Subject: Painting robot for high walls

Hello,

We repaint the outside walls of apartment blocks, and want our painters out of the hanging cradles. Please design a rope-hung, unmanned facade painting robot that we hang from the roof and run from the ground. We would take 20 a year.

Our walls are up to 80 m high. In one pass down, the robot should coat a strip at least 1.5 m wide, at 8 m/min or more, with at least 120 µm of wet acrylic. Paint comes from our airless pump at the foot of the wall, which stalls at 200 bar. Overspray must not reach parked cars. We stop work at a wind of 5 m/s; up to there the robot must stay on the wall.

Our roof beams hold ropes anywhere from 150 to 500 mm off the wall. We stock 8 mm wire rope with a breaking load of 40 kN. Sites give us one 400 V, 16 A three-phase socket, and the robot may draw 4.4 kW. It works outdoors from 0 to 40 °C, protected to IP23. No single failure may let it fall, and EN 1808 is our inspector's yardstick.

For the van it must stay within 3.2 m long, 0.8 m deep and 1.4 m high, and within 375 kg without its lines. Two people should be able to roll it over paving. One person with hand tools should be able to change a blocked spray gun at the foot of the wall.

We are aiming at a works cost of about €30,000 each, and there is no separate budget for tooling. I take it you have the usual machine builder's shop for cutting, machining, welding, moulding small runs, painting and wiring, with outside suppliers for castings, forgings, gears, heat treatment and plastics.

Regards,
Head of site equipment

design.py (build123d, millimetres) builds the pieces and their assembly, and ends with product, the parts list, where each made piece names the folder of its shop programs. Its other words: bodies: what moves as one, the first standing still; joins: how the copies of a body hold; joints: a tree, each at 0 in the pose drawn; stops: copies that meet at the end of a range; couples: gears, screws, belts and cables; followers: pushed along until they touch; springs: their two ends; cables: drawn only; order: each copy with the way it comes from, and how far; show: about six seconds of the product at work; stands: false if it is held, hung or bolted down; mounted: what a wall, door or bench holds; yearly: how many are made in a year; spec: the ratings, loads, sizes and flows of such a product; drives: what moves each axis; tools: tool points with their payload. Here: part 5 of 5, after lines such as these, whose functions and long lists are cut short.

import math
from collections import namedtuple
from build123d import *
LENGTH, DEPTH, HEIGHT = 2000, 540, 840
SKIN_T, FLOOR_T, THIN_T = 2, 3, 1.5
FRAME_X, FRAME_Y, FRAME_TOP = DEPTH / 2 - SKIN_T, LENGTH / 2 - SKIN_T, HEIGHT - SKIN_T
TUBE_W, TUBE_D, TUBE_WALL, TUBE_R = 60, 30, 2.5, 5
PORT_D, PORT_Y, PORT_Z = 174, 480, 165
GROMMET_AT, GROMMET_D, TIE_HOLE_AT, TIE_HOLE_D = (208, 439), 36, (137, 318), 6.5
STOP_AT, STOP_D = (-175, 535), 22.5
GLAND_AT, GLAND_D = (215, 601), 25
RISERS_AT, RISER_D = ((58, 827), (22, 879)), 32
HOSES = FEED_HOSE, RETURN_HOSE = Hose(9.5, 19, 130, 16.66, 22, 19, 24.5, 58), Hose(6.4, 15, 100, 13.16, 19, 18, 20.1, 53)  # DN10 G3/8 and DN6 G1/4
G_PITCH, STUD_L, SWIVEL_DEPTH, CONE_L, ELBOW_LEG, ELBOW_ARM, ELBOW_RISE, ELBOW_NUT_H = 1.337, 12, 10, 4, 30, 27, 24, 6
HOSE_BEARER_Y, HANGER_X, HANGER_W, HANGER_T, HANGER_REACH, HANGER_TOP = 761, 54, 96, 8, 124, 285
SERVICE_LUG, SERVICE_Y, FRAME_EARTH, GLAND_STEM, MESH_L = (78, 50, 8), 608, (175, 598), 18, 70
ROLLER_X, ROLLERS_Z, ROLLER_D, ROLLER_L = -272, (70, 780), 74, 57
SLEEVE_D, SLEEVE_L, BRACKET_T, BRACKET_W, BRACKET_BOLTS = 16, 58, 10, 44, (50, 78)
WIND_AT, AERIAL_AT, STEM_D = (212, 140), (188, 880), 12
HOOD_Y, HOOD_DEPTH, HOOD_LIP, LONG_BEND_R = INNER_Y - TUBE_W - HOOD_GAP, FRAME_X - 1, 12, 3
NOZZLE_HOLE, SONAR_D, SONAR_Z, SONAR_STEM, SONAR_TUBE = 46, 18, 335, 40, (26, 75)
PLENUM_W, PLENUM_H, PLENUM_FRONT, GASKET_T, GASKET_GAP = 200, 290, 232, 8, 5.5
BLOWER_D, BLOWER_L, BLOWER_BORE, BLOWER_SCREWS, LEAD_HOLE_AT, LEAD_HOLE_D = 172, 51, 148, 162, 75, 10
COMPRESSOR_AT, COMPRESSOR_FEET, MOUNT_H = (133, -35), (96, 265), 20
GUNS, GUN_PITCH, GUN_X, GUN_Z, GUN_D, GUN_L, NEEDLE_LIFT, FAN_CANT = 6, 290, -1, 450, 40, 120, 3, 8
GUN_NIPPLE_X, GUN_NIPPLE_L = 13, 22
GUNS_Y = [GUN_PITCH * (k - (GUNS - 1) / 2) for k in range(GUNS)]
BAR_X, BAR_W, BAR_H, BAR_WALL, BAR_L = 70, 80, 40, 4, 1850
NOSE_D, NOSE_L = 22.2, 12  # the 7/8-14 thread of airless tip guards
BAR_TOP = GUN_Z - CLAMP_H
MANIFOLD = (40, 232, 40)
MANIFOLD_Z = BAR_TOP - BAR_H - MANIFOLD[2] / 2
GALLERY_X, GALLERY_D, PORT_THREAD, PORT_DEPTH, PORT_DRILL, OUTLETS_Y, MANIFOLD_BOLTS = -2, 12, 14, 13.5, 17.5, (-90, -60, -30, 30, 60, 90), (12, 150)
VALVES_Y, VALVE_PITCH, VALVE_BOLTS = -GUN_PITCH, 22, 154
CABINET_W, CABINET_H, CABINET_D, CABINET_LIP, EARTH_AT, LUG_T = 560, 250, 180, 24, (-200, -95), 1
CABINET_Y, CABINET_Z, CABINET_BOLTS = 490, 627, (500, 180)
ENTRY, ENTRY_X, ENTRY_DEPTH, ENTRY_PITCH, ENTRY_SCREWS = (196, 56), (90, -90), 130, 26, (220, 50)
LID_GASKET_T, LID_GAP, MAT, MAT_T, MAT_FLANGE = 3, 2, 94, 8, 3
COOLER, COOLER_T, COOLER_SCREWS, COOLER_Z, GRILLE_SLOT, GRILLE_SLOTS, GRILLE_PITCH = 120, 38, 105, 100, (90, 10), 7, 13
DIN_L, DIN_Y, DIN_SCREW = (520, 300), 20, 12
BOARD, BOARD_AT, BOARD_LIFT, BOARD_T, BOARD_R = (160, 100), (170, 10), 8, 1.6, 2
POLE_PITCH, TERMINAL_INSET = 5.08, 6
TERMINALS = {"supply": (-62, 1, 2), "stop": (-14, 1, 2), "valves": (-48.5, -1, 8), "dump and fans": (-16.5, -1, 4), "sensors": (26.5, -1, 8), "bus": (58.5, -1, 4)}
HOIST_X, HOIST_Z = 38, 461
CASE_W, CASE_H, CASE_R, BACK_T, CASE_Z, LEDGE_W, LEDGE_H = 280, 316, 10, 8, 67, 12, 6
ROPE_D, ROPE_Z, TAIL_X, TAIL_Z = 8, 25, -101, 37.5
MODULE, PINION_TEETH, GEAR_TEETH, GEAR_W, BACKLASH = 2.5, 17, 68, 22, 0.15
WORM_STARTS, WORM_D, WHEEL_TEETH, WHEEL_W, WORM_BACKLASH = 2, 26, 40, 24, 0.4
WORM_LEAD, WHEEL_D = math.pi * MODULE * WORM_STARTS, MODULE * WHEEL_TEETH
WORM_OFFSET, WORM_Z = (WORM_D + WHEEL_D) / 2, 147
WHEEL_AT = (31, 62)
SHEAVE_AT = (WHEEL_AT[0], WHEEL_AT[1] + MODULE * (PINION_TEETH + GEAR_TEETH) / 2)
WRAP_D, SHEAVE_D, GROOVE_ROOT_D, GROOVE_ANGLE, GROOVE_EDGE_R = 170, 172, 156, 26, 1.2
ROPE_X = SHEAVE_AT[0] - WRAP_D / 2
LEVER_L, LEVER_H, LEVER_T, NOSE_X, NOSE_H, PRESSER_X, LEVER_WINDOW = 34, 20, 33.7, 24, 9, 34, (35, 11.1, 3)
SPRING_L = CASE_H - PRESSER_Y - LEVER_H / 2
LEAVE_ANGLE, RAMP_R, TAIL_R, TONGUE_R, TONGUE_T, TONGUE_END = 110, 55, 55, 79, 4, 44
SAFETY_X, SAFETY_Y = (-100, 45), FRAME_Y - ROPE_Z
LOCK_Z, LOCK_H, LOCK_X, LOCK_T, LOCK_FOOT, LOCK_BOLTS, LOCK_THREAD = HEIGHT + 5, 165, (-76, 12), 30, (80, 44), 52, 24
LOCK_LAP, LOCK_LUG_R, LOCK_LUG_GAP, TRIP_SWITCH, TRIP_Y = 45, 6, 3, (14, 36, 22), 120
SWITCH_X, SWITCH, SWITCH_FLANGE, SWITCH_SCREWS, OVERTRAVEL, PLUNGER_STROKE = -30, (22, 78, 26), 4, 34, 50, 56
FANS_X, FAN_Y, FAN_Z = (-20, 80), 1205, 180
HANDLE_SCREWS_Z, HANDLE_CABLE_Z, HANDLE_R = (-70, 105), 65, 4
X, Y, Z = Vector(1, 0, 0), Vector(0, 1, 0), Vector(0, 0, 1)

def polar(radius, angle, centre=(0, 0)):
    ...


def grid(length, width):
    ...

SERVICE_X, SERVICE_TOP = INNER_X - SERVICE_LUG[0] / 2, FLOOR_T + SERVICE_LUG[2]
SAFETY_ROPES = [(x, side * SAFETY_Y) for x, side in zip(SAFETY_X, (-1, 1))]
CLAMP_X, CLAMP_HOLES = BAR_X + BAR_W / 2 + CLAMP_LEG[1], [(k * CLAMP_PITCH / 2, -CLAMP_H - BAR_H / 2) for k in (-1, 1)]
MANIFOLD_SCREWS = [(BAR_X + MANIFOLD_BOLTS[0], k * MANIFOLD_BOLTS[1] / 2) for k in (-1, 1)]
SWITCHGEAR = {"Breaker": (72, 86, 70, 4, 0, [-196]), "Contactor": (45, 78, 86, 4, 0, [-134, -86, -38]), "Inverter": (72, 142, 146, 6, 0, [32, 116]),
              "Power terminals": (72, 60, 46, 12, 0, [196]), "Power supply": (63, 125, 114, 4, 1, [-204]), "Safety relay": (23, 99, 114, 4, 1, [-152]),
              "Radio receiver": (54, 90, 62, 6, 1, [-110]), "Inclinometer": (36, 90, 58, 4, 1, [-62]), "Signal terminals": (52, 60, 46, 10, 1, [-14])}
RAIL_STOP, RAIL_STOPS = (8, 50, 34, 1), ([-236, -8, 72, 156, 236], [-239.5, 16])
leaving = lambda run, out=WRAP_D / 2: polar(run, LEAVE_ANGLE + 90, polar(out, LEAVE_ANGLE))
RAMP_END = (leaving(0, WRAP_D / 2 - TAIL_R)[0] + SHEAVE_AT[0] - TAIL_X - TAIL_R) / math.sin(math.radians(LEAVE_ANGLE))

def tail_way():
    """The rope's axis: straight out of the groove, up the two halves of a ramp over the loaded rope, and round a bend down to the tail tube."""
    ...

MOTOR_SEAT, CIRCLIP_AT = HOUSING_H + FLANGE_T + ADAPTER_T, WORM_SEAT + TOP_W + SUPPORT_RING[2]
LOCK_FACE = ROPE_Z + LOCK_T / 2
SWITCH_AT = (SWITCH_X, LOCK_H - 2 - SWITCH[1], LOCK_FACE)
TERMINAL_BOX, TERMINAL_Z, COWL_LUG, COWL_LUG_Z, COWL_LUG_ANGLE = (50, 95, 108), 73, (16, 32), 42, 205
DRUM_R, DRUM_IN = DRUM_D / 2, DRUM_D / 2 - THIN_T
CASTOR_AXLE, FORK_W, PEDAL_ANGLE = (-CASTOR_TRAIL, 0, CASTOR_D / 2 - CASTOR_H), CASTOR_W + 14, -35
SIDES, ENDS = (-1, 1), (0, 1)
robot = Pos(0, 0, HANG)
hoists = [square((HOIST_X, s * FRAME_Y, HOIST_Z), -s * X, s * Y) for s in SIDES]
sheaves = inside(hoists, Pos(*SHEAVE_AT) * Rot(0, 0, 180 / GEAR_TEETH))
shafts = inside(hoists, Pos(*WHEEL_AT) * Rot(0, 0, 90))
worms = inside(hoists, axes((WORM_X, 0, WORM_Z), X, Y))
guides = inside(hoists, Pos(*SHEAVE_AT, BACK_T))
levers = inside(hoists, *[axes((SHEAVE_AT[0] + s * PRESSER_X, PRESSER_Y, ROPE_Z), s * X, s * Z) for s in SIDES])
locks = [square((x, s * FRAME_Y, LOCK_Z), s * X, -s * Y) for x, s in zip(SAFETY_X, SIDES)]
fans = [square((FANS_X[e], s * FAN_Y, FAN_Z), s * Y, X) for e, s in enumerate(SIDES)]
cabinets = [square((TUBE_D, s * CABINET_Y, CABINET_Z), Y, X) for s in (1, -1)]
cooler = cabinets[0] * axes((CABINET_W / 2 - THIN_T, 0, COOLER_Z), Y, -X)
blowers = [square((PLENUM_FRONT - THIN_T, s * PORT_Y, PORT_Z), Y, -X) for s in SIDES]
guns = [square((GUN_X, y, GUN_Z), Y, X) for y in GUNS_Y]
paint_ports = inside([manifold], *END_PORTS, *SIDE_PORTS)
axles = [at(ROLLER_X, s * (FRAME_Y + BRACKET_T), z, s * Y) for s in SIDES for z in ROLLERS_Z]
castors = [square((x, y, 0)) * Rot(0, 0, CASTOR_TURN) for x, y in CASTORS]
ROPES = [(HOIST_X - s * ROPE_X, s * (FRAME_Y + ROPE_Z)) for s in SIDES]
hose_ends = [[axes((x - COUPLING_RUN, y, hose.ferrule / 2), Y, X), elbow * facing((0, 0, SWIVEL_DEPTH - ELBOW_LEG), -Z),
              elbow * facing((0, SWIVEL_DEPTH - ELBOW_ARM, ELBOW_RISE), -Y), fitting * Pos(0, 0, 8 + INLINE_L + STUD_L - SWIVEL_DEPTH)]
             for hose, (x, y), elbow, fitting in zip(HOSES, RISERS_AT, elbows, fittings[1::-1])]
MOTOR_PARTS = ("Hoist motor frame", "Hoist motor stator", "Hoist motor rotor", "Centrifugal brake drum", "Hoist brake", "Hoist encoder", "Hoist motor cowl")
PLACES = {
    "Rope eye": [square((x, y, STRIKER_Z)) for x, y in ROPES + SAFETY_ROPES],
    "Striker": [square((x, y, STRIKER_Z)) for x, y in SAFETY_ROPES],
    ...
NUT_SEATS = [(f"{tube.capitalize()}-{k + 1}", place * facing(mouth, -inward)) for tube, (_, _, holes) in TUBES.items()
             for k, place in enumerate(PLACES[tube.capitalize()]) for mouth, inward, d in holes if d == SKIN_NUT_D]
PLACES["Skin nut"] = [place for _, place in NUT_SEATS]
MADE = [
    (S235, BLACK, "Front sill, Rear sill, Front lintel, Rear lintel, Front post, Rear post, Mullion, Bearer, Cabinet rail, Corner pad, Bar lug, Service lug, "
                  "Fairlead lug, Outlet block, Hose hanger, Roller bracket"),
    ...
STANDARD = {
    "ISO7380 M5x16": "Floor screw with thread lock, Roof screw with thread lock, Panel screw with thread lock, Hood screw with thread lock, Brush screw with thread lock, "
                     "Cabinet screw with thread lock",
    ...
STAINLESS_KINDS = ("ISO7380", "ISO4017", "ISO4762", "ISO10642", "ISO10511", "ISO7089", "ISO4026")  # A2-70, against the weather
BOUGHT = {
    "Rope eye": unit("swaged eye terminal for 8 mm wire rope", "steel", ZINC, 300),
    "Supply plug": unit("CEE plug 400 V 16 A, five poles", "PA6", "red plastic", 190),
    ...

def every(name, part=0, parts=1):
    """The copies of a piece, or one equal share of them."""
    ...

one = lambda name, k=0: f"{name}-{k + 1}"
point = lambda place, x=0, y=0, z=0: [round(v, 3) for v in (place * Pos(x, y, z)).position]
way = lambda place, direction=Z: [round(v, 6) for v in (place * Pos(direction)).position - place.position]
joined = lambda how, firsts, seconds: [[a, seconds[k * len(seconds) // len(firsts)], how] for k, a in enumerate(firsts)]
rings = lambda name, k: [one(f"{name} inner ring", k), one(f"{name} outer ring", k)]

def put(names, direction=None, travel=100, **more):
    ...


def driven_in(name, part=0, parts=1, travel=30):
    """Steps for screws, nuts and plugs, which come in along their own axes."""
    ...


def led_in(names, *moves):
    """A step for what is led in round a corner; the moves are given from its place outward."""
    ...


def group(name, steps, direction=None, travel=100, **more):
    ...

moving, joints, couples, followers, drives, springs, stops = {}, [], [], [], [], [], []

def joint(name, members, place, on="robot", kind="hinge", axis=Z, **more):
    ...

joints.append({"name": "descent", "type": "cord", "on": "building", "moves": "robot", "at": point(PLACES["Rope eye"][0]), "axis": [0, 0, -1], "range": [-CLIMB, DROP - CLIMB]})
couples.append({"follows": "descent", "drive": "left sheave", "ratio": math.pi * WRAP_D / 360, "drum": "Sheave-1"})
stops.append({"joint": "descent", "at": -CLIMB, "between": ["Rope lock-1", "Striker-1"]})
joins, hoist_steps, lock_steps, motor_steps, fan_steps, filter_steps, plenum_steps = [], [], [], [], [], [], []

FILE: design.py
for e, hand in enumerate(("left", "right")):
    inner, outer = (every(f"Bearing 6205 {ring} ring", e, 2) for ring in ("inner", "outer"))
    own = lambda *names: [copy for name in names for copy in every(name, e, 2)]
    case, housing, sheave, shaft, worm, drum = own("Hoist case", "Gear housing", "Sheave", "Pinion shaft", "Worm", "Fan drum")
    inlet, outlet, fairlead, floor_bush = own("Rope bush")
    joint(f"{hand} sheave", own("Sheave", "Sheave gear", "Gear screw with thread lock") + outer[:2], sheaves[e] * Pos(0, 0, ROPE_Z), axis=-Z)
    joint(f"{hand} pinion", own("Pinion shaft", "Seal sleeve", "Wheel key", "Worm wheel", "Wheel spacer") + inner[2:4], shafts[e] * Pos(0, 0, WORM_Z), axis=-Z)
    joint(f"{hand} worm", own("Worm", "Worm support ring", "Worm circlip", "Hoist motor rotor", "Bearing 6006 inner ring"), worms[e] * Pos(0, 0, WHEEL_AT[1]), axis=-Z)
    joint(f"{hand} fan", own("Fan motor rotor", "Impeller", "Impeller washer", "Impeller screw with thread lock"), fans[e])
    joint(f"{hand} blower", own("Blower rotor"), blowers[e] * Pos(0, 0, BLOWER_L / 2))
    joint(f"{hand} limit", own("Limit plunger"), PLACES["Limit plunger"][e], kind="slide", axis=-Z, range=[0, PLUNGER_STROKE])
    stops += [{"joint": f"{hand} limit", "at": end, "between": own("Limit plunger", "Top limit switch")} for end in (0, PLUNGER_STROKE)]
    followers.append({"joint": f"{hand} limit", "between": own("Limit plunger", "Striker"), "toward": -1})
    couples += [{"follows": f"{hand} pinion", "drive": f"{hand} sheave", "ratio": -GEAR_TEETH / PINION_TEETH, "between": own("Pinion shaft", "Sheave gear")},
                {"follows": f"{hand} worm", "drive": f"{hand} pinion", "ratio": WHEEL_TEETH / WORM_STARTS, "between": own("Worm", "Worm wheel")}]
    drives += [{"joint": f"{hand} sheave", "by": own("Hoist motor stator", "Hoist motor rotor"), "rated": 440, "peak": 690, "speed": 106, "brake": True},
               {"joint": f"{hand} fan", "by": own("Fan motor", "Fan motor rotor"), "rated": 1.25, "peak": 2.5, "speed": 16800},
               {"joint": f"{hand} blower", "by": own("Blower frame", "Blower rotor"), "rated": 0.06, "peak": 0.1, "speed": 16800}]
    out, lever_steps = Vector(way(hoists[e])), []
    for k in (2 * e, 2 * e + 1):
        lever, pin, peg, spring, pivot = (one(name, k) for name in ("Pressure lever", "Roller pin", "Spring peg", "Lever spring", "Pivot pin"))
        race, tyre = rings("Pressure roller", k)
        joint(f"pressure lever {k + 1}", [lever, pin, peg, race, *every("Roller shim", k, 4)], levers[k] * Pos(LEVER_L, 0), axis=-Z, range=[0, 2], holds_by="load")
        joint(f"pressure roller {k + 1}", [tyre], levers[k], on=f"pressure lever {k + 1}")
        seat = PLACES["Lever spring"][k]
        springs.append({"copy": spring, "from": [f"pressure lever {k + 1}", point(seat)], "to": ["robot", point(seat, z=SPRING_L)]})
        joins += [[pin, lever, "press"], [peg, lever, "press"], [race, pin, "press"], [pivot, *own("Back plate"), "press"]]
        rolled_in = put([race, tyre], Z, 40), put(every("Roller shim", k, 4), Z, 40)
        lever_steps += [*group(f"lever {k + 1}", [put(lever), *rolled_in, put(pin, -out, 40), put(peg, Z, 30)], out, 60), put(pivot, out, 70)]
    pressed = [(outer[0], sheave), (outer[1], sheave), (inner[2], shaft), (inner[3], shaft), own("Seal sleeve", "Pinion shaft"), own("Bearing 6006 inner ring", "Worm"),
               own("Needle bearing", "Gear housing"), own("Sheave axle", "Back plate"), own("Shaft seal", "Gear housing"), own("Worm seal", "Motor flange"),
               (inlet, case), (outlet, case), (fairlead, *own("Fairlead lug")), (floor_bush, *own("Outlet block")),
               own("Wheel key", "Pinion shaft"), *((dowel, case) for dowel in own("Case dowel"))]
    joins += [[*pair, "press"] for pair in pressed] + joined("weld", own("Drum rim", "Fan foot"), [drum]) + [[*own("Reeving ring", "Back plate"), "weld"]]
    joins += [[*own("Fairlead lug", "End plate"), "weld"], [*own("Tail tube"), case, "glue"], [*own("Worm circlip"), worm, "snap"]]
    # The lock lug has a MIG fillet of 5 down both sides and along its foot; the rope tube is bonded with epoxy
    joins += joined("weld", own("Lock lug", "Outlet block"), own("End plate")) + [[*own("Rope tube", "Outlet block"), "glue"], [*own("Roof grommet"), "Roof-1", "snap"]]
    bearing = lambda k: [inner[k], outer[k]]
    # Each ball bearing is pressed by its turning ring alone, and its other ring slides home
    hoist_steps += group(f"{hand} hoist", [
        put(housing), put(own("Needle bearing"), Z, 140), put(own("Shaft seal"), -out, 40), *driven_in("Drain plug", e, 2),
        *group(f"{hand} wheel shaft", [put(shaft), put(bearing(2), out, 130), put(own("Seal sleeve"), out, 120)], -out, 130),
        led_in(own("Wheel key"), 15 * Z, 70 * out), put(own("Worm wheel"), out, 80), put(own("Wheel spacer"), out, 40), put(bearing(3), out, 30),
        *group(f"{hand} cover", [put(own("Gear cover")), put(own("Cover O-ring"), -out, 30)], out, 40),
        *driven_in("Cover screw with thread lock", e, 2), *driven_in("Oil plug", e, 2),
        *group(f"{hand} worm shaft", [put(worm), put(rings("Bearing 6006", e), Z, 40), put(own("Worm support ring"), Z, 30), put(own("Worm circlip"), Z, 30)],
               Z, 130, lead=WORM_LEAD, at=point(worms[e])),
        *group(f"{hand} flange", [put(own("Motor flange")), put(own("Worm seal"), -Z, 20), put(own("Flange O-ring"), -Z, 20)], Z, 30), *driven_in("Flange screw with thread lock", e, 2),
        put(case, -out, 50), *driven_in("Housing screw with thread lock", e, 2), put(own("Case dowel"), -out, 30),
        put(inlet, Z, 30), put(own("Tail tube"), -Z, 180), put(outlet, -Z, 30),
        *group(f"{hand} back", [
            put(own("Back plate")), put(own("Reeving ring"), out, 20), put(own("Sheave axle"), out, 20),
            *group(f"{hand} sheave set", [put(sheave), put(bearing(0), -out, 30), put(own("Sheave spacer"), out, 40), put(bearing(1), out, 30),
                                          put(own("Sheave gear"), out, 40), *driven_in("Gear screw with thread lock", e, 2)], out, 70),
            put(own("Axle spacer"), out, 20),
            *group(f"{hand} guide", [put(own("Tail guide")), put(own("Guide cap"), out, 20)], path=[way(hoists[e], Vector(polar(14, 135))), list(70 * out)]),
            *driven_in("Guide screw with thread lock", e, 2), *lever_steps], -out, 80),
        *driven_in("Case screw with thread lock", e, 2, 70), put(own("Lever spring"), Z, 50), put(own("Spring cap"), Z, 20), *driven_in("Spring cap screw with thread lock", e, 2),
    ], out, 100) + [*driven_in("Hoist bolt with thread lock", e, 2, 100), *driven_in("Bolt sleeve", e, 2), *driven_in("Long hoist bolt with thread lock", e, 2, 170)]
    hoist_steps += [put([fairlead, floor_bush], -Z, 30)]
    lock_steps += group(f"{hand} arrester", [put(own("Rope lock")), put(own("Top limit switch", "Limit plunger"), -out, 20), *driven_in("Switch screw with thread lock", e, 2)], Z, 60)
    lock_steps += driven_in("Rope lock bolt with thread lock", e, 2, 40)
    motor_steps += group(f"{hand} motor", [put(own("Motor adapter")), put(own(*MOTOR_PARTS), Z, 60), *driven_in("Adapter screw with thread lock", e, 2)], Z, 60)
    motor_steps += driven_in("Motor screw with thread lock", e, 2)
    feet = [step for k in (2 * e, 2 * e + 1) for step in group(f"foot {k + 1}", [put(one("Fan foot", k)), put(every("Foot nut", k, 4), out, 40)], -out, 60)]
    fan_steps += group(f"{hand} ventilator", [
        put(drum), put(own("Drum rim")[0], -X, 20), put(own("Drum rim")[1], X, 20), *feet, *driven_in("Drum grommet", e, 2),
        put(own("Fan handle"), out, 30), *driven_in("Handle screw with thread lock", e, 2), put(own("Fan motor", "Fan motor rotor"), X, 260),
        put(own("Impeller"), -X, 140), *driven_in("Impeller washer", e, 2, 90), *driven_in("Impeller screw with thread lock", e, 2, 100),
        put(own("Fan guard")[0], X, 50), put(own("Fan guard")[1], -X, 50), *driven_in("Drum screw with thread lock", e, 2),
    ], out, 60) + [led_in(own("Foot bolt with thread lock"), -84 * out, 20 * Z, 600 * X)]
    filter_steps += group(f"{hand} filter box", [put(own("Filter holder")), *driven_in("Baffle nut", e, 2, 10)], -X, 300)
    plenum_steps += group(f"{hand} extractor", [
        put(own("Plenum")), put(own("Plenum stud"), Z, 25), put(own("Plenum cheek")[0], -Y, 20), put(own("Plenum cheek")[1], Y, 20), put(own("Port ring"), X, 20),
        *driven_in("Plenum grommet", e, 2),
        put(own("Blower frame", "Blower rotor"), -X, 240), put(own("Port guard"), X, 50), *driven_in("Blower screw with thread lock", e, 2), put(own("Plenum gasket"), -X, 20),
    ], path=[[0, 0, 80], [300, 0, 0]])
for k in range(GUNS):
    joint(f"gun {k + 1}", [one("Gun needle", k)], guns[k] * Pos(0, 0, GUN_L / 2), kind="slide", range=[0, NEEDLE_LIFT])
    drives.append({"joint": f"gun {k + 1}", "by": [one("Gun body", k), one("Gun needle", k)], "rated": 350, "peak": 400, "speed": 60})
    stops += [{"joint": f"gun {k + 1}", "at": lift, "between": [one("Gun needle", k), one("Gun body", k)]} for lift in (0, NEEDLE_LIFT)]
for k in range(4):
    joint(f"wall roller {k + 1}", [one("Wall roller", k)], axles[k] * Pos(0, 0, SLEEVE_L / 2), axis=SIDES[k // 2] * Z)
    joint(f"castor {k + 1}", [one("Castor fork", k)], castors[k] * Pos(0, 0, -13))
    joint(f"castor wheel {k + 1}", [one("Castor wheel", k)], castors[k] * Pos(CASTOR_AXLE), on=f"castor {k + 1}", axis=Y)
joint("wind", ["Anemometer cups-1"], PLACES["Anemometer cups"][0])
joint("cabinet fan", ["Cabinet fan rotor-1"], cooler * Pos(0, 0, COOLER_T / 2))
drives.append({"joint": "cabinet fan", "by": ["Cabinet fan frame-1", "Cabinet fan rotor-1"], "rated": 0.02, "peak": 0.03, "speed": 16200})

# MIG seams of the frame, TIG seams of hood, filter holders and plenums, projection welds of the nuts
RAILS = ["Front sill-1", "Rear sill-1", "Front lintel-1", "Rear lintel-1"]
joins += [[rail, plate, "weld"] for rail in RAILS + every("Cabinet rail") for plate in every("End plate")]
joins += [[post, rail, "weld"] for post in every("Front post") + ["Mullion-1"] for rail in RAILS[::2]] + [[post, rail, "weld"] for post in every("Rear post") for rail in RAILS[1::2]]
joins += [[one("Bearer", k), rail, "weld"] for k in range(5) for rail in (RAILS[2:] if k in (2, 3) else RAILS[:2])]
joins += [["Hose hanger-1", "Bearer-5", "weld"]] + joined("weld", every("Hoist nut"), every("End plate")) + joined("weld", every("Foot nut"), every("Fan foot"))
joins += [[one("Corner pad", k), other, "weld"] for k in range(8) for other in (one("End plate", k % 2), RAILS[k // 4 * 2 + 1 - k // 2 % 2])]
joins += joined("weld", every("Bar lug"), every("End plate")) + joined("weld", every("Hood cheek") + every("Filter holder"), ["Hood-1"])
joins += [["Service lug-1", "Front sill-1", "weld"]] + joined("weld", every("Port ring"), every("Plenum")) + joined("weld", every("Plenum cheek"), every("Plenum"))
joins += joined("stake", every("Skin nut"), [tube for tube, _ in NUT_SEATS]) + joined("stake", every("Clamp nut"), ["Gun bar-1"])
joins += joined("stake", every("Rivet nut"), RAILS[1::-1]) + joined("press", every("Plenum stud"), every("Plenum"))
joins += joined("press", every("Clinch nut"), ["Drive cabinet-1", "Control cabinet-1"]) + joined("press", every("Standoff"), ["Control cabinet-1"])
joins += joined("press", every("Earth stud"), ["Drive cabinet-1", "Cabinet lid-1", "Control cabinet-1", "Cabinet lid-2"])
PANELS, SKINS, DIN_RAILS = ["Left panel-1", "Right panel-1"], ["Left end skin-1", "Right end skin-1"], ["Long DIN rail-1", "Short DIN rail-1"]
joins += joined("glue", every("Upper stiffener"), PANELS) + joined("glue", every("Lower stiffener"), PANELS) + [["Mullion cover-1", "Mullion-1", "glue"]]
joins += joined("glue", every("Plenum gasket"), every("Plenum")) + joined("snap", every("Grommet"), SKINS)
joins += joined("snap", every("Plenum grommet") + every("Drum grommet"), every("Plenum") + every("Fan drum")) + joined("snap", every("Hose grommet"), ["Floor-1"])
joins += [["Drip tray-1", "Hood-1", "rests"]] + joined("press", every("Baffle nut"), every("Filter holder")) + joined("glue", every("Lid gasket"), every("Cabinet lid"))
joins += joined("clamp", every("Gun clamp"), every("Gun body"))
ON_RAILS = [(gear[4], x, copy) for name, gear in SWITCHGEAR.items() for x, copy in zip(gear[5], every(name))]
ON_RAILS += [(*place, copy) for place, copy in zip([(k, x) for k in ENDS for x in RAIL_STOPS[k]], every("Rail stop"))]
joins += [[copy, DIN_RAILS[k], "clamp"] for k, _, copy in ON_RAILS]

earthed = lambda k, side: [put(one("Earth stud", k), -side, 25), put(one("Earth lug", k), side, 25), put(one("Earth nut", k), side, 25)]
cabinet_steps = []
for k, name in enumerate(("Drive cabinet", "Control cabinet")):
    clipped = [put(copy, Y, DIN_L[k]) for rail, _, copy in sorted(ON_RAILS) if rail == k]
    board = [put(every("Standoff"), -X, 20), put("Controller board-1", X, 200), *driven_in("Board screw")] * k
    fan = [put(["Cabinet fan frame-1", "Cabinet fan rotor-1"], X, 160), *[put([one("Filter grille", n), one("Filter mat", n)], SIDES[n] * Y, 30) for n in ENDS],
           *driven_in("Grille screw with thread lock"), led_in(every("Grille nut"), 10 * Y, 200 * X)] * (1 - k)
    cabinet_steps += group(name.lower(), [
        put(one(name)), *driven_in("Clinch nut", k, 2, 10), *earthed(2 * k, X), *board, *group(f"rail {k + 1}", [put(DIN_RAILS[k]), *clipped], X, 200),
        *driven_in("DIN rail screw", k, 2), *driven_in("DIN rail nut", k, 2), *fan, put(one("Entry plate", k), X, 100), *driven_in("Entry screw", k, 2)], X, 260)
    cabinet_steps += [*driven_in("Cabinet screw with thread lock", k, 2),
                      *group(f"lid {k + 1}", [put(one("Cabinet lid", k)), *earthed(2 * k + 1, -X), put(one("Lid gasket", k), -X, 20)], X, 80), *driven_in("Lid screw", k, 2)]

both = lambda part, k=0: [one(f"{line} {part}", k) for line in ("Hose", "Return")]
order = [
    put("End plate-1"), *driven_in("Hoist nut", 0, 2), put(RAILS + every("Cabinet rail"), Y, 50), *group("far end", [put("End plate-2"), *driven_in("Hoist nut", 1, 2)], Y, 50),
    put(every("Front post") + ["Mullion-1"], X, 50), put(every("Rear post"), -X, 50), put(["Bearer-1", "Bearer-2", "Bearer-5"] + every("Corner pad", 0, 2), -Z, 80),
    put(["Bearer-3", "Bearer-4"] + every("Corner pad", 1, 2), Z, 80), put("Bar lug-1", Y, 30), put("Bar lug-2", -Y, 30),
    put("Fairlead lug-1", -Y, 30), put("Fairlead lug-2", Y, 30), put("Service lug-1", -X, 30), put("Hose hanger-1", -Z, 300),
    put("Lock lug-1", -Y, 30), put("Lock lug-2", Y, 30), put(every("Outlet block"), -Z, 50),
    *driven_in("Rivet nut"), *driven_in("Skin nut"),
    put(both("elbow"), Z, 50), put(both("elbow nut"), -Z, 280),
    put("Floor-1", -Z, 30), *driven_in("Floor screw with thread lock"), put(every("Castor shim"), -Z, 20),
    *[put([one(name, k) for name in ("Castor plate", "Castor fork", "Castor wheel")], -Z, 30) for k in range(4)],
    *[led_in(every("Castor bolt with thread lock")[k::4], -20.5 * Z, (x, y, 0), -200 * Z) for k, (x, y) in enumerate(grid(140, 140))],
    *driven_in("Supply gland", travel=35), led_in(every("Gland nut"), 70 * Z, 400 * X),
    put(both("coupling", 1), -Z, 300), led_in(both("grip"), -20 * Z, 100 * X, 80 * Z, 300 * X), *driven_in("Grip nut"), put(every("Hose grommet"), -Z, 20),
    put(both("coupling", 2), -Y, 30),
    put("Earth lug-5", Z, 20), *driven_in("Earth screw with thread lock"),
    *hoist_steps, *[led_in(skin, 2.5 * s * Y, -6 * Z, 400 * s * Y) for skin, s in zip(SKINS, SIDES)],
    *driven_in("End skin screw with thread lock"), *driven_in("Band screw with thread lock"), *driven_in("Grommet"),
    *driven_in("Stop button", travel=50), led_in(every("Stop button nut"), -100 * Y, -300 * X),
    put(every("Roller bracket", 0, 2), -Y, 30), put(every("Roller bracket", 1, 2), Y, 30), *driven_in("Bracket bolt with thread lock"),
    *[step for name in ("Roller sleeve", "Wall roller", "Roller washer", "Roller bolt with thread lock") for step in driven_in(name, travel=80)], *fan_steps, *plenum_steps,
    *group("spray bar", [
        put("Gun bar-1"), *driven_in("Clamp nut"), put(every("Gun clamp"), X, 30), *driven_in("Clamp screw"),
        *[put([one("Gun body", k), one("Gun needle", k)], X, 130) for k in range(GUNS)], *driven_in("Pinch screw", travel=50), put(every("Tip guard"), -X, 30),
        put("Valve island-1", Z, 30), *driven_in("Valve screw", travel=80), put(every("Bar nut")[:-2], -Z, 50),
        *group("paint manifold", [put("Manifold-1"), *[put([one("Port seal ring", k), one("Port seal lip", k)], way(port), 20) for k, port in enumerate(paint_ports)],
                                  *[step for name in ("Hose nipple", "Strainer", "Dump valve", "Pressure transmitter") for step in driven_in(name)],
                                  put("Hose coupling-4", Y, 30), put("Return coupling-4", -Y, 30)], -Z, 30),
        *driven_in("Manifold screw", travel=100), put(every("Bar nut")[-2:], Z, 50)], -X, 440),
    *driven_in("Bar washer", travel=45), *driven_in("Bar bolt with thread lock", travel=60),
    *group("spray hood", [put("Hood-1"), *filter_steps, put("Hood cheek-1", -Y, 20), put("Hood cheek-2", Y, 20),
                          *driven_in("Wall sensor", travel=70), *driven_in("Sensor nut", travel=70)], -X, 360),
    *driven_in("Hood screw with thread lock", travel=45), *driven_in("Sill screw with thread lock", travel=45),
    *[step for name in ("Fine filter", "Arrestor pad", "Filter baffle", "Baffle screw") for step in driven_in(name, travel=300)],
    led_in("Drip tray-1", (HOOD_LIP - 1) * Z, -280 * X), put(every("Side brush") + ["Sill brush-1"], -X, 30), *driven_in("Brush screw with thread lock"),
    *group("compressor set", [put("Compressor-1"), put(every("Rubber mount"), -Z, 20)], path=[[0, 0, 76], [0, -180, 0], [260, 0, 0]]), *driven_in("Floor nut"), *cabinet_steps,
    put(every("Rope tube"), Z, HEIGHT),
    *group("roof set", [put("Roof-1"), put(["Anemometer body-1", "Anemometer cups-1"], Z, 30), put("Aerial-1", Z, 30), *driven_in("Stem nut")], Z, 120),
    *driven_in("Roof screw with thread lock"), *driven_in("Eye bolt"), *driven_in("Roof grommet"), *lock_steps, *motor_steps, put("Mullion cover-1", X, 20),
    *[step for e in ENDS for step in group(f"panel {e + 1}", [put(PANELS[e]), put([one("Upper stiffener", e), one("Lower stiffener", e)], X, 20)], X, 30)],
    *driven_in("Panel screw with thread lock"),
    put(every("Rope eye"), Z, 30), put(every("Striker"), -Z, 40), *driven_in("Striker screw with thread lock"), put(["Supply plug-1", *both("coupling")], Z, 80),
]


def laid(corners, radius, frame):
    """Points and directions along straight runs, joined by bends of that radius where the runs leave room for it."""
    points = [Vector(point(frame, *corner)) for corner in corners]
    runs = [(b - a).normalized() for a, b in zip(points, points[1:])]
    legs = [0, *[radius * max(math.tan(math.radians(a.get_angle(b)) / 2), 0.1) for a, b in zip(runs, runs[1:])], 0]
    room = [min(1, ((b - a).length - 1) / max(legs[k] + legs[k + 1], 1)) for k, (a, b) in enumerate(zip(points, points[1:]))]
    marks = [(points[0], runs[0])]
    for k, here in enumerate(points[1:-1]):
        leg = legs[k + 1] * min(room[k:k + 2])
        marks += [(here - runs[k] * leg, runs[k]), (here + runs[k + 1] * leg, runs[k + 1])]
    return [["robot", [round(v, 1) for v in p], [round(v, 3) for v in along]] for p, along in marks + [(points[-1], runs[-1])]]


def cable(d, corners, finish="black rubber", frame=robot, before=(), radius=None):
    return {"d": d, "finish": finish, "through": [*before, *laid(corners, radius or 3.4 * d, frame)]}

def wire_rope(e):
    """The working rope: down from the roof, once round the sheave, through tail guide, outlet and fairlead, and on to the ground."""
    mark = lambda x, y, z, angle: ["robot", point(hoists[e], x, y, z), way(hoists[e], Vector(*polar(1, angle), 0))]
    wrap = [mark(*polar(WRAP_D / 2, angle, SHEAVE_AT), ROPE_Z, angle + 90) for angle in range(180, 451, 30)]
    guided = [["robot", point(guides[e], *edge @ 0), way(guides[e], edge % 0)] for edge in tail_way()]
    outlet, foot = SHEAVE_AT[1] + leaving(RAMP_END, WRAP_D / 2 - TAIL_R)[1], point(hoists[e], TAIL_X, 0, TAIL_Z)
    return {"d": ROPE_D, "finish": "steel", "through": [
        ["building", point(PLACES["Rope eye"][e]), [0, 0, -1]], mark(ROPE_X, CASE_H + 10, ROPE_Z, 270), *wrap, *guided,
        *[mark(TAIL_X, y, TAIL_Z, 270) for y in (outlet, -20, -HOIST_Z - 20)], ["building", [*foot[:2], 0], [0, 0, -1]]]}


def safety_rope(e):
    """Straight down from its own eye, through rope lock, rope tube and floor bush, to the ground. It bears the robot only once the lock has shut."""
    down = [0, 0, -1]
    return {"d": ROPE_D, "finish": "steel", "through": [
        ["building", point(PLACES["Rope eye"][len(ROPES) + e]), down],
        *[["robot", point(robot, *SAFETY_ROPES[e], z), down] for z in (LOCK_Z + LOCK_H / 2, -20)], ["building", [*SAFETY_ROPES[e], 0], down]]}


def hoses(k, corners):
    """The long hose, from the ground up through floor and support grip, and the short one from the elbow to the manifold."""
    hose, finish = HOSES[k], "#b9b9b4 rubber"
    top, start, end = (point(robot.inverse() * place, z=hose.end) for place in hose_ends[k][1:])
    ground = [["building", point(hose_ends[k][0], z=hose.end), [1, 0, 0]], ["building", [*RISERS_AT[k], 210], [0, 0, 1]]]
    return [cable(hose.d, [(*RISERS_AT[k], -30), top], finish, before=ground), cable(hose.d, [start, *corners, end], finish, radius=hose.bend)]


def leaves(kind, hole, level, target):
    """From a terminal in a cabinet (along, up, out), in an S to its hole in the entry plate, and down to a level under the guns."""
    y0, (along, up, depth) = CABINET_Y * (1 - 2 * kind), target
    start, z = (TUBE_D + depth, y0 + along), CABINET_Z + up
    end = (TUBE_D + ENTRY_DEPTH + ENTRY_PITCH * (hole // 7 - 0.5), y0 + ENTRY_X[kind] + ENTRY_PITCH * (hole % 7 - 3))
    fall = up + CABINET_H / 2 - THIN_T - 10
    leg = min((fall**2 + math.dist(start, end) ** 2) / (4 * fall), fall / 2)
    return [(*start, z), (*start, z - leg), (*end, z - fall + leg), (*end, level)]


def under(name, k=0, offset=0):
    width, height, depth, _, _, places = SWITCHGEAR[name]
    return (places[k] + offset, DIN_Y - height / 2, depth - 24)


def through_end(start, s, dx, dz):
    """On along the body, and out through the end grommet."""
    x, z = GROMMET_AT[0] + dx, GROMMET_AT[1] + dz
    return [*start, (start[-1][0], s * 800, start[-1][2]), (x, s * 930, z), (x, s * 1042, z)]


def board_pin(terminal, pole):
    x, edge, poles = TERMINALS[terminal]
    return (BOARD_AT[0] + x - edge * (pole - (poles + 1) / 2) * POLE_PITCH, BOARD_AT[1] + edge * (BOARD[1] / 2 - 1.4), BOARD_LIFT + BOARD_T + 4)


def plugged(start, x, y, z):
    """On along the body, up, and into a socket that looks away from the wall."""
    return [*turn(start, y), (start[-1][0], y, z), (x, y, z)]


bridge = lambda kind, a, b, rise: cable(4, [a, (a[0], rise, a[2]), (b[0], rise, b[2]), b], "blue rubber" if kind else "brown rubber", cabinets[kind])
above = lambda name, k=0, offset=0: (under(name, k, offset)[0], DIN_Y + SWITCHGEAR[name][1] / 2, under(name)[2])
turn = lambda start, y: [*start, (start[-1][0], y, start[-1][2])]
tip = lambda name, length, k=0: point(robot.inverse() * PLACES[name][k], z=length)
GLAND_Y, GLAND_Z, CASE_TOP = FRAME_Y + WORM_Z + 28, HOIST_Z + MOTOR_SEAT + TERMINAL_Z - 20, HOIST_Z + CASE_H + 6
SWITCH_MID, OVER_ROOF, STOP_LANE = LOCK_FACE + SWITCH[2] / 2, HEIGHT + 10, SAFETY_Y - 23
SWITCH_Y, SWITCH_Z = FRAME_Y - SWITCH_MID, LOCK_Z + SWITCH_AT[1] + 11
GLANDS_X, MOTOR_LANES = [HOIST_X - s * 56 for s in SIDES], (HOIST_X + 106, HOIST_X - 121)
MOTOR_TAILS = [[(MOTOR_LANES[0], -1145, 590), (GLANDS_X[0], -GLAND_Y, 646), (GLANDS_X[0], -GLAND_Y, GLAND_Z)],
               [(150, 1120, 420), (MOTOR_LANES[1], GLAND_Y, 420), (MOTOR_LANES[1], GLAND_Y, 585), (GLANDS_X[1], GLAND_Y, 640), (GLANDS_X[1], GLAND_Y, GLAND_Z)]]
SWITCH_TAILS = [[(202, -1030, 540), (202, -1030, CASE_TOP), (30, -1051, CASE_TOP), (30, -1051, OVER_ROOF), (-10, -SWITCH_Y, OVER_ROOF), (-10, -SWITCH_Y, SWITCH_Z)],
                [(202, 1030, 540), (202, 1030, OVER_ROOF), (100, SWITCH_Y, OVER_ROOF), (100, SWITCH_Y, SWITCH_Z)]]
TRIP_LINK = [(SWITCH_X + SWITCH[0] / 2, TRIP_Y + 28, SWITCH_MID), (48, TRIP_Y + 28, SWITCH_MID), (48, TRIP_Y, ROPE_Z), (LOCK_X[1] + TRIP_SWITCH[0], TRIP_Y, ROPE_Z)]
ELBOW_Z, LOOP_Y, LOOP_Z = HANGER_TOP + ELBOW_RISE, -350, MANIFOLD_Z - 2 * RETURN_HOSE.bend

# Supply rails
#   400 V 16 A three-phase: plug, hanging cable 5 x 2.5, breaker, two stop contactors in series, two inverters of 4.1 A (6.2 A peak).
#   The hanging cable is a PUR reeling cable whose aramid strain member, rated 2 kN, carries its weight from the mesh grip
#   230 V 7 A, from the power terminals: fan contactor for both ventilators (2.3 A each) and both blowers (0.2 A each); compressor 1.4 A; power supply 0.7 A; cabinet fan 0.1 A.
#   24 V 5 A, from the power supply: controller board 1.6 A, safety relay, receiver, inclinometer, wall sensors, brakes 1 A each.
# Loads
#   Hoist motor, brake and encoder: their inverter, by one hybrid cable each. Inverters, wall sensors, inclinometer and receiver: the board's RS-485.
#   Six gun valves, dump valve and fan contactor: the board's eight switched outputs. Anemometer, pressure transmitter and each top limit's first contact: its inputs.
# Stop chain
#   Stop button, the receiver's stop output and each top limit's second contact lie in series on the safety relay.
#   It cuts the valves' rail and, by the yellow link, both stop contactors; these take power and torque enable from the inverters, and the brakes fall in.
#   Either inverter's load monitor stops both hoists at 1.25 times the working load, and on a slack rope.
#   The rope locks' trip contacts lie in series on both inverters' down enable, by the top limits' cables and the violet link; climbing stays free, to unload a lock.
# Earth
#   From the power terminals to a stud in each cabinet and lid, to the frame and to the manifold; motors and fans by their cables' own cores.
# Paint
#   Up the feed hose, through strainer and manifold to the guns. The dump valve flushes down the return hose into the drum; the pump's own valve relieves the feed.
#   The guns spray at 120 bar. 90 m of feed take 35 to 53 bar and their height 12, so the pump gives up to 185; with the guns shut it stalls at 200.
EARTH, SIGNAL, STOP = "#8fb31d rubber", "grey rubber", "yellow rubber"
cables = [rope(e) for rope in (wire_rope, safety_rope) for e in ENDS]
cables += [
    cable(14, [(*GLAND_AT, -100), (*GLAND_AT, 330), *leaves(0, 12, 440, under("Breaker"))[::-1]], "#b9b9b4 rubber",
          before=[["building", point(PLACES["Supply plug"][0], z=140), [0, -1, 0]], ["building", [*GLAND_AT, 170], [0, 0, 1]]]),
    *hoses(0, [(RISERS_AT[0][0], 670, ELBOW_Z), (BAR_X + GALLERY_X, 550, MANIFOLD_Z)]),
    *hoses(1, [(RISERS_AT[1][0], y, z) for y, z in ((340, ELBOW_Z), (160, LOOP_Z), (LOOP_Y, LOOP_Z))] + [(BAR_X + GALLERY_X, LOOP_Y, MANIFOLD_Z)]),
    cable(6, plugged([(*COMPRESSOR_AT, FLOOR_T + MOUNT_H + 255), (*COMPRESSOR_AT, 316)], BAR_X + 25, VALVES_Y + 75, BAR_TOP + 8), "clear"),
    cable(7, turn(leaves(0, 10, 314, under("Power terminals", 0, 24)), 180) + [(COMPRESSOR_AT[0], 180, 89), (COMPRESSOR_AT[0], COMPRESSOR_AT[1] + 125, 89)]),
    # Links between the cabinets: 230 V, bus and 24 V, stop contactors' coils, fan contactor's coil
    cable(9, leaves(0, 7, 384, under("Power terminals", 0, -24)) + leaves(1, 13, 384, under("Power supply"))[::-1], SIGNAL),
    cable(8, leaves(1, 6, 424, under("Signal terminals", 0, -16)) + leaves(0, 0, 424, under("Inverter", 0, -20))[::-1], "violet rubber"),
    cable(7, leaves(1, 12, 344, under("Safety relay", 0, -8)) + leaves(0, 8, 344, under("Contactor", 0, -17))[::-1], STOP),
    cable(5, leaves(1, 11, 305, board_pin("dump and fans", 4)) + leaves(0, 11, 305, under("Contactor", 2))[::-1], SIGNAL),
    cable(6, plugged(leaves(1, 5, 388, board_pin("valves", 4)), BAR_X + 25, VALVES_Y - 75, BAR_TOP + 8), SIGNAL),
    cable(5, plugged(leaves(1, 4, 322, board_pin("dump and fans", 1)), BAR_X + GALLERY_X + 17, *tip("Dump valve", 30)[1:]), SIGNAL),
    cable(5, plugged(leaves(1, 10, 322, board_pin("sensors", 1)), *tip("Pressure transmitter", 50)), SIGNAL),
    cable(5, turn(leaves(1, 9, 420, board_pin("sensors", 4)), -80) + [(173, -80, 760), (*WIND_AT, 760), (*WIND_AT, HEIGHT - 14)], SIGNAL),
    cable(5, turn(leaves(1, 8, 410, under("Radio receiver")), AERIAL_AT[1]) + [(*AERIAL_AT, 470), (*AERIAL_AT, HEIGHT - 14)]),
    cable(6, turn(leaves(1, 1, 344, under("Safety relay")), STOP_LANE) + [(STOP_AT[0], STOP_LANE, 344), (STOP_AT[0], 966, STOP_AT[1] - 11)], STOP),
    cable(5, turn(leaves(1, 0, SONAR_Z, board_pin("bus", 3)), GUNS_Y[0] - 5) + [(SONAR_STEM - THIN_T, GUNS_Y[0] - 5, SONAR_Z)], SIGNAL),
    *[cable(5, [(SONAR_STEM - THIN_T, a + 5, SONAR_Z), (90, a + 5, SONAR_Z), (90, b - 5, SONAR_Z), (SONAR_STEM - THIN_T, b - 5, SONAR_Z)], SIGNAL)
      for a, b in zip(GUNS_Y, GUNS_Y[1:])],
    # In the drive cabinet: power, then the second contactor's coil, the inverters' torque enable and their bus
    bridge(0, above("Breaker"), above("Contactor", 0), 90), bridge(0, under("Contactor", 0), under("Contactor", 1), -50),
    *[bridge(0, above("Contactor", 1, 6 - 12 * k), above("Inverter", k), 112) for k in ENDS], bridge(0, above("Breaker", 0, -20), above("Power terminals"), 118),
    bridge(0, above("Power terminals", 0, -20), above("Contactor", 2), 106),
    bridge(0, above("Power terminals", 0, 24), (CABINET_W / 2 - COOLER_T / 2, COOLER / 2, COOLER_Z), 90),
    bridge(0, under("Contactor", 0, -9), under("Contactor", 1, -17), -38), *[bridge(0, above("Contactor", 1, 17), above("Inverter", k, -24), 106) for k in ENDS],
    bridge(0, under("Inverter", 0, 30), under("Inverter", 1, -24), -72),
    # In the control cabinet: 24 V, then the stop chain, the bus and the limits' first contacts
    *[bridge(1, above("Power supply", 0, 8 * k - 16), above(name), 100 + 4 * k) for k, name in enumerate(("Safety relay", "Radio receiver", "Inclinometer", "Signal terminals"))],
    bridge(1, above("Signal terminals", 0, 16), board_pin("supply", 1), 90), bridge(1, above("Safety relay", 0, 7), board_pin("stop", 1), 118),
    bridge(1, under("Radio receiver", 0, -6), under("Safety relay", 0, 8), -46), bridge(1, above("Signal terminals", 0, -16), above("Safety relay", 0, -7), 90),
    bridge(1, under("Radio receiver", 0, 12), under("Inclinometer", 0, -6), -42), bridge(1, under("Inclinometer", 0, 9), under("Signal terminals", 0, -8), -42),
    bridge(1, under("Signal terminals", 0, -2), board_pin("bus", 4), -66),
    *[bridge(1, under("Signal terminals", 0, 22 - 4 * e), board_pin("sensors", 6 + 2 * e), -54 - 6 * e) for e in ENDS],
]
barrel = lambda k: (EARTH_AT[0] + 21, EARTH_AT[1], (THIN_T + 2.8, CABINET_D + LID_GAP - 2.8)[k])
for kind, source in enumerate((under("Power terminals"), under("Power supply", 0, 20))):
    cables += [cable(4, [source, (source[0], -70, source[2]), (-140, -70, 20), (-140, EARTH_AT[1], barrel(0)[2]), barrel(0)], EARTH, cabinets[kind]),
               cable(4, [barrel(0), (-150, *barrel(0)[1:]), (-150, -60, 60), (-150, -105, 120), (-150, *barrel(1)[1:]), barrel(1)], EARTH, cabinets[kind])]
frame_earth = [(120, FRAME_EARTH[1], 302), (120, FRAME_EARTH[1], SERVICE_TOP + 2.8), (FRAME_EARTH[0] - 21, FRAME_EARTH[1], SERVICE_TOP + 2.8)]
cables += [cable(4, leaves(0, 6, 380, under("Power terminals", 0, 12)) + frame_earth, EARTH),
           cable(4, [(*MANIFOLD_SCREWS[1], MANIFOLD_Z - MANIFOLD[2] / 2 - 6), (*MANIFOLD_SCREWS[1], 302), *frame_earth], EARTH)]
for e, s in enumerate(SIDES):
    switch_x, lead_x, blower_x = SAFETY_X[e] + s * SWITCH_X + SWITCH[0] / 2, FANS_X[e] + HANDLE_CABLE_Z, PLENUM_FRONT - LEAD_HOLE_AT
    over_drum = [polar(DRUM_R + 15, angle, (FAN_Y, FAN_Z)) for angle in (108, 72, 36)] + [(1382, FAN_Z + 55), (1382, FAN_Z + 26)]
    cables += [
        cable(11, through_end(leaves(0, 1 + 3 * e, 410, under("Inverter", e)), s, -5, 5) + MOTOR_TAILS[e]),
        cable(6, through_end(leaves(1, 7 - 5 * e, 378, under("Signal terminals", 0, 4 + 7 * e)), s, 7, 4) + SWITCH_TAILS[e] + [(switch_x, s * SWITCH_Y, SWITCH_Z)]),
        cable(5, TRIP_LINK, frame=locks[e]),
        cable(6, through_end(leaves(0, 2 + 3 * e, 398, under("Contactor", 2, 8 * s)), s, 0, -8) + [(162, s * 1034, 334), *[(lead_x, s * y, z) for y, z in over_drum]]),
        cable(6, [(DRUM_R + 3, 0, HANDLE_CABLE_Z), (56, 0, HANDLE_CABLE_Z)], frame=fans[e]),
        cable(6, leaves(0, 9 - 6 * e, 333, under("Contactor", 2, 17 * s)) + [(x, s * PORT_Y, z) for x, z in (
            (blower_x, 333), (blower_x, 246), (PLENUM_FRONT - THIN_T - BLOWER_L, 246))]),
    ]
for k, y in enumerate(GUNS_Y):
    rank, tail, valve = min(k, GUNS - 1 - k), GUN_X + GUN_L + GUN_NIPPLE_L, VALVES_Y + VALVE_PITCH * (k - (GUNS - 1) / 2)
    lane = CLAMP_X + 4 + 5 * (k if y < VALVES_Y else GUNS - 1 - k)
    cables += [cable(10, [tip("Hose nipple", 24, k), (186 + 18 * rank, OUTLETS_Y[k], MANIFOLD_Z), (222, y + GUN_NIPPLE_X, GUN_Z), (tail, y + GUN_NIPPLE_X, GUN_Z)], "blue rubber"),
               cable(4, [(BAR_X + 35, valve, BAR_TOP + 30), (lane, valve, BAR_TOP + 30), (lane, valve, 484), (lane, y - GUN_NIPPLE_X, 484), (186, y - GUN_NIPPLE_X, 484),
                         (186, y - GUN_NIPPLE_X, GUN_Z), (tail, y - GUN_NIPPLE_X, GUN_Z)], "clear")]


def working(sheave, turns, lift):
    """Both hoists together, with all that runs while the robot is on the wall."""
    rolled = -sheave * WRAP_D / ROLLER_D
    return {**{f"{hand} {part}": value for hand in ("left", "right") for part, value in (("sheave", sheave), ("fan", 360 * turns), ("blower", 360 * turns))},
            **{f"gun {k + 1}": lift for k in range(GUNS)}, **{f"wall roller {k + 1}": round(rolled) for k in range(4)}, "wind": 90 * turns,
            "cabinet fan": 360 * turns}


BUILDING = [copy for name in ("Rope eye", "Striker", "Striker screw with thread lock", "Supply plug") for copy in every(name)] + both("coupling")
apart = {*BUILDING, *(copy for members in moving.values() for copy in members)}

product = {
    "name": "Rope-hung facade painting robot",
    "yearly": 20,
    "pieces": {
        **{name: {"folder": name.lower().replace(" ", "_"), "material": material, "finish": finish} for material, finish, names in MADE for name in names.split(", ")},
        **{name: {"bought": size, **({"finish": "stainless steel"} if size.startswith(STAINLESS_KINDS) else {})} for size, names in STANDARD.items() for name in names.split(", ")},
        **BOUGHT,
    },
    "bodies": {"building": BUILDING, "robot": [copy for name in PLACES for copy in every(name) if copy not in apart], **moving},
    "joins": joins,
    "joints": joints,
    "stops": stops,
    "couples": couples,
    "followers": followers,
    "springs": springs,
    "drives": drives,
    "tools": [{"on": "Tip guard-2", "at": point(guns[1], z=-NOSE_L - 6), "payload_kg": 0.5},
              # 121 kg of lines hang from the robot at full height: the cable, and both hoses full of paint
              {"on": "Service lug-1", "at": point(robot, *GLAND_AT, SERVICE_TOP), "payload_kg": 30},
              {"on": "Hose hanger-1", "at": point(robot, *[sum(pair) / 2 for pair in zip(*RISERS_AT)], HANGER_TOP), "payload_kg": 91}],
    "cables": cables,
    "order": order,  # the harness and hoses are laid before roof and panels close, and the ropes are reeved on site
    "show": [{"move": working(-210, 6, 0), "seconds": 2}, {"move": working(-210, 7, NEEDLE_LIFT), "seconds": 0.3},
             {"move": working(170, 18, NEEDLE_LIFT), "seconds": 3.6, "steady": True}, {"move": working(170, 19, 0), "seconds": 0.3}],
    "stands": False,
    # The eyes hang on the roof beams, the plug sits in the site's socket and the couplings on the paint pump and its drum; none of these is drawn
    "mounted": [*every("Rope eye"), "Supply plug-1", *both("coupling")],
    # The louvred body keeps off rain, but not dust. The paint's passages bear the stalled pump's pressure.
    "spec": {"grams": 285000, "volts": 400, "watts": 4400, "ip": 23, "use": "outdoor", "celsius": [0, 40],
             "flows": [{"of": "paint", "bar": 200, "in": point(PLACES["Strainer"][0], z=58), "out": point(PLACES["Hose nipple"][0], z=20), "bore": 5}]},
}
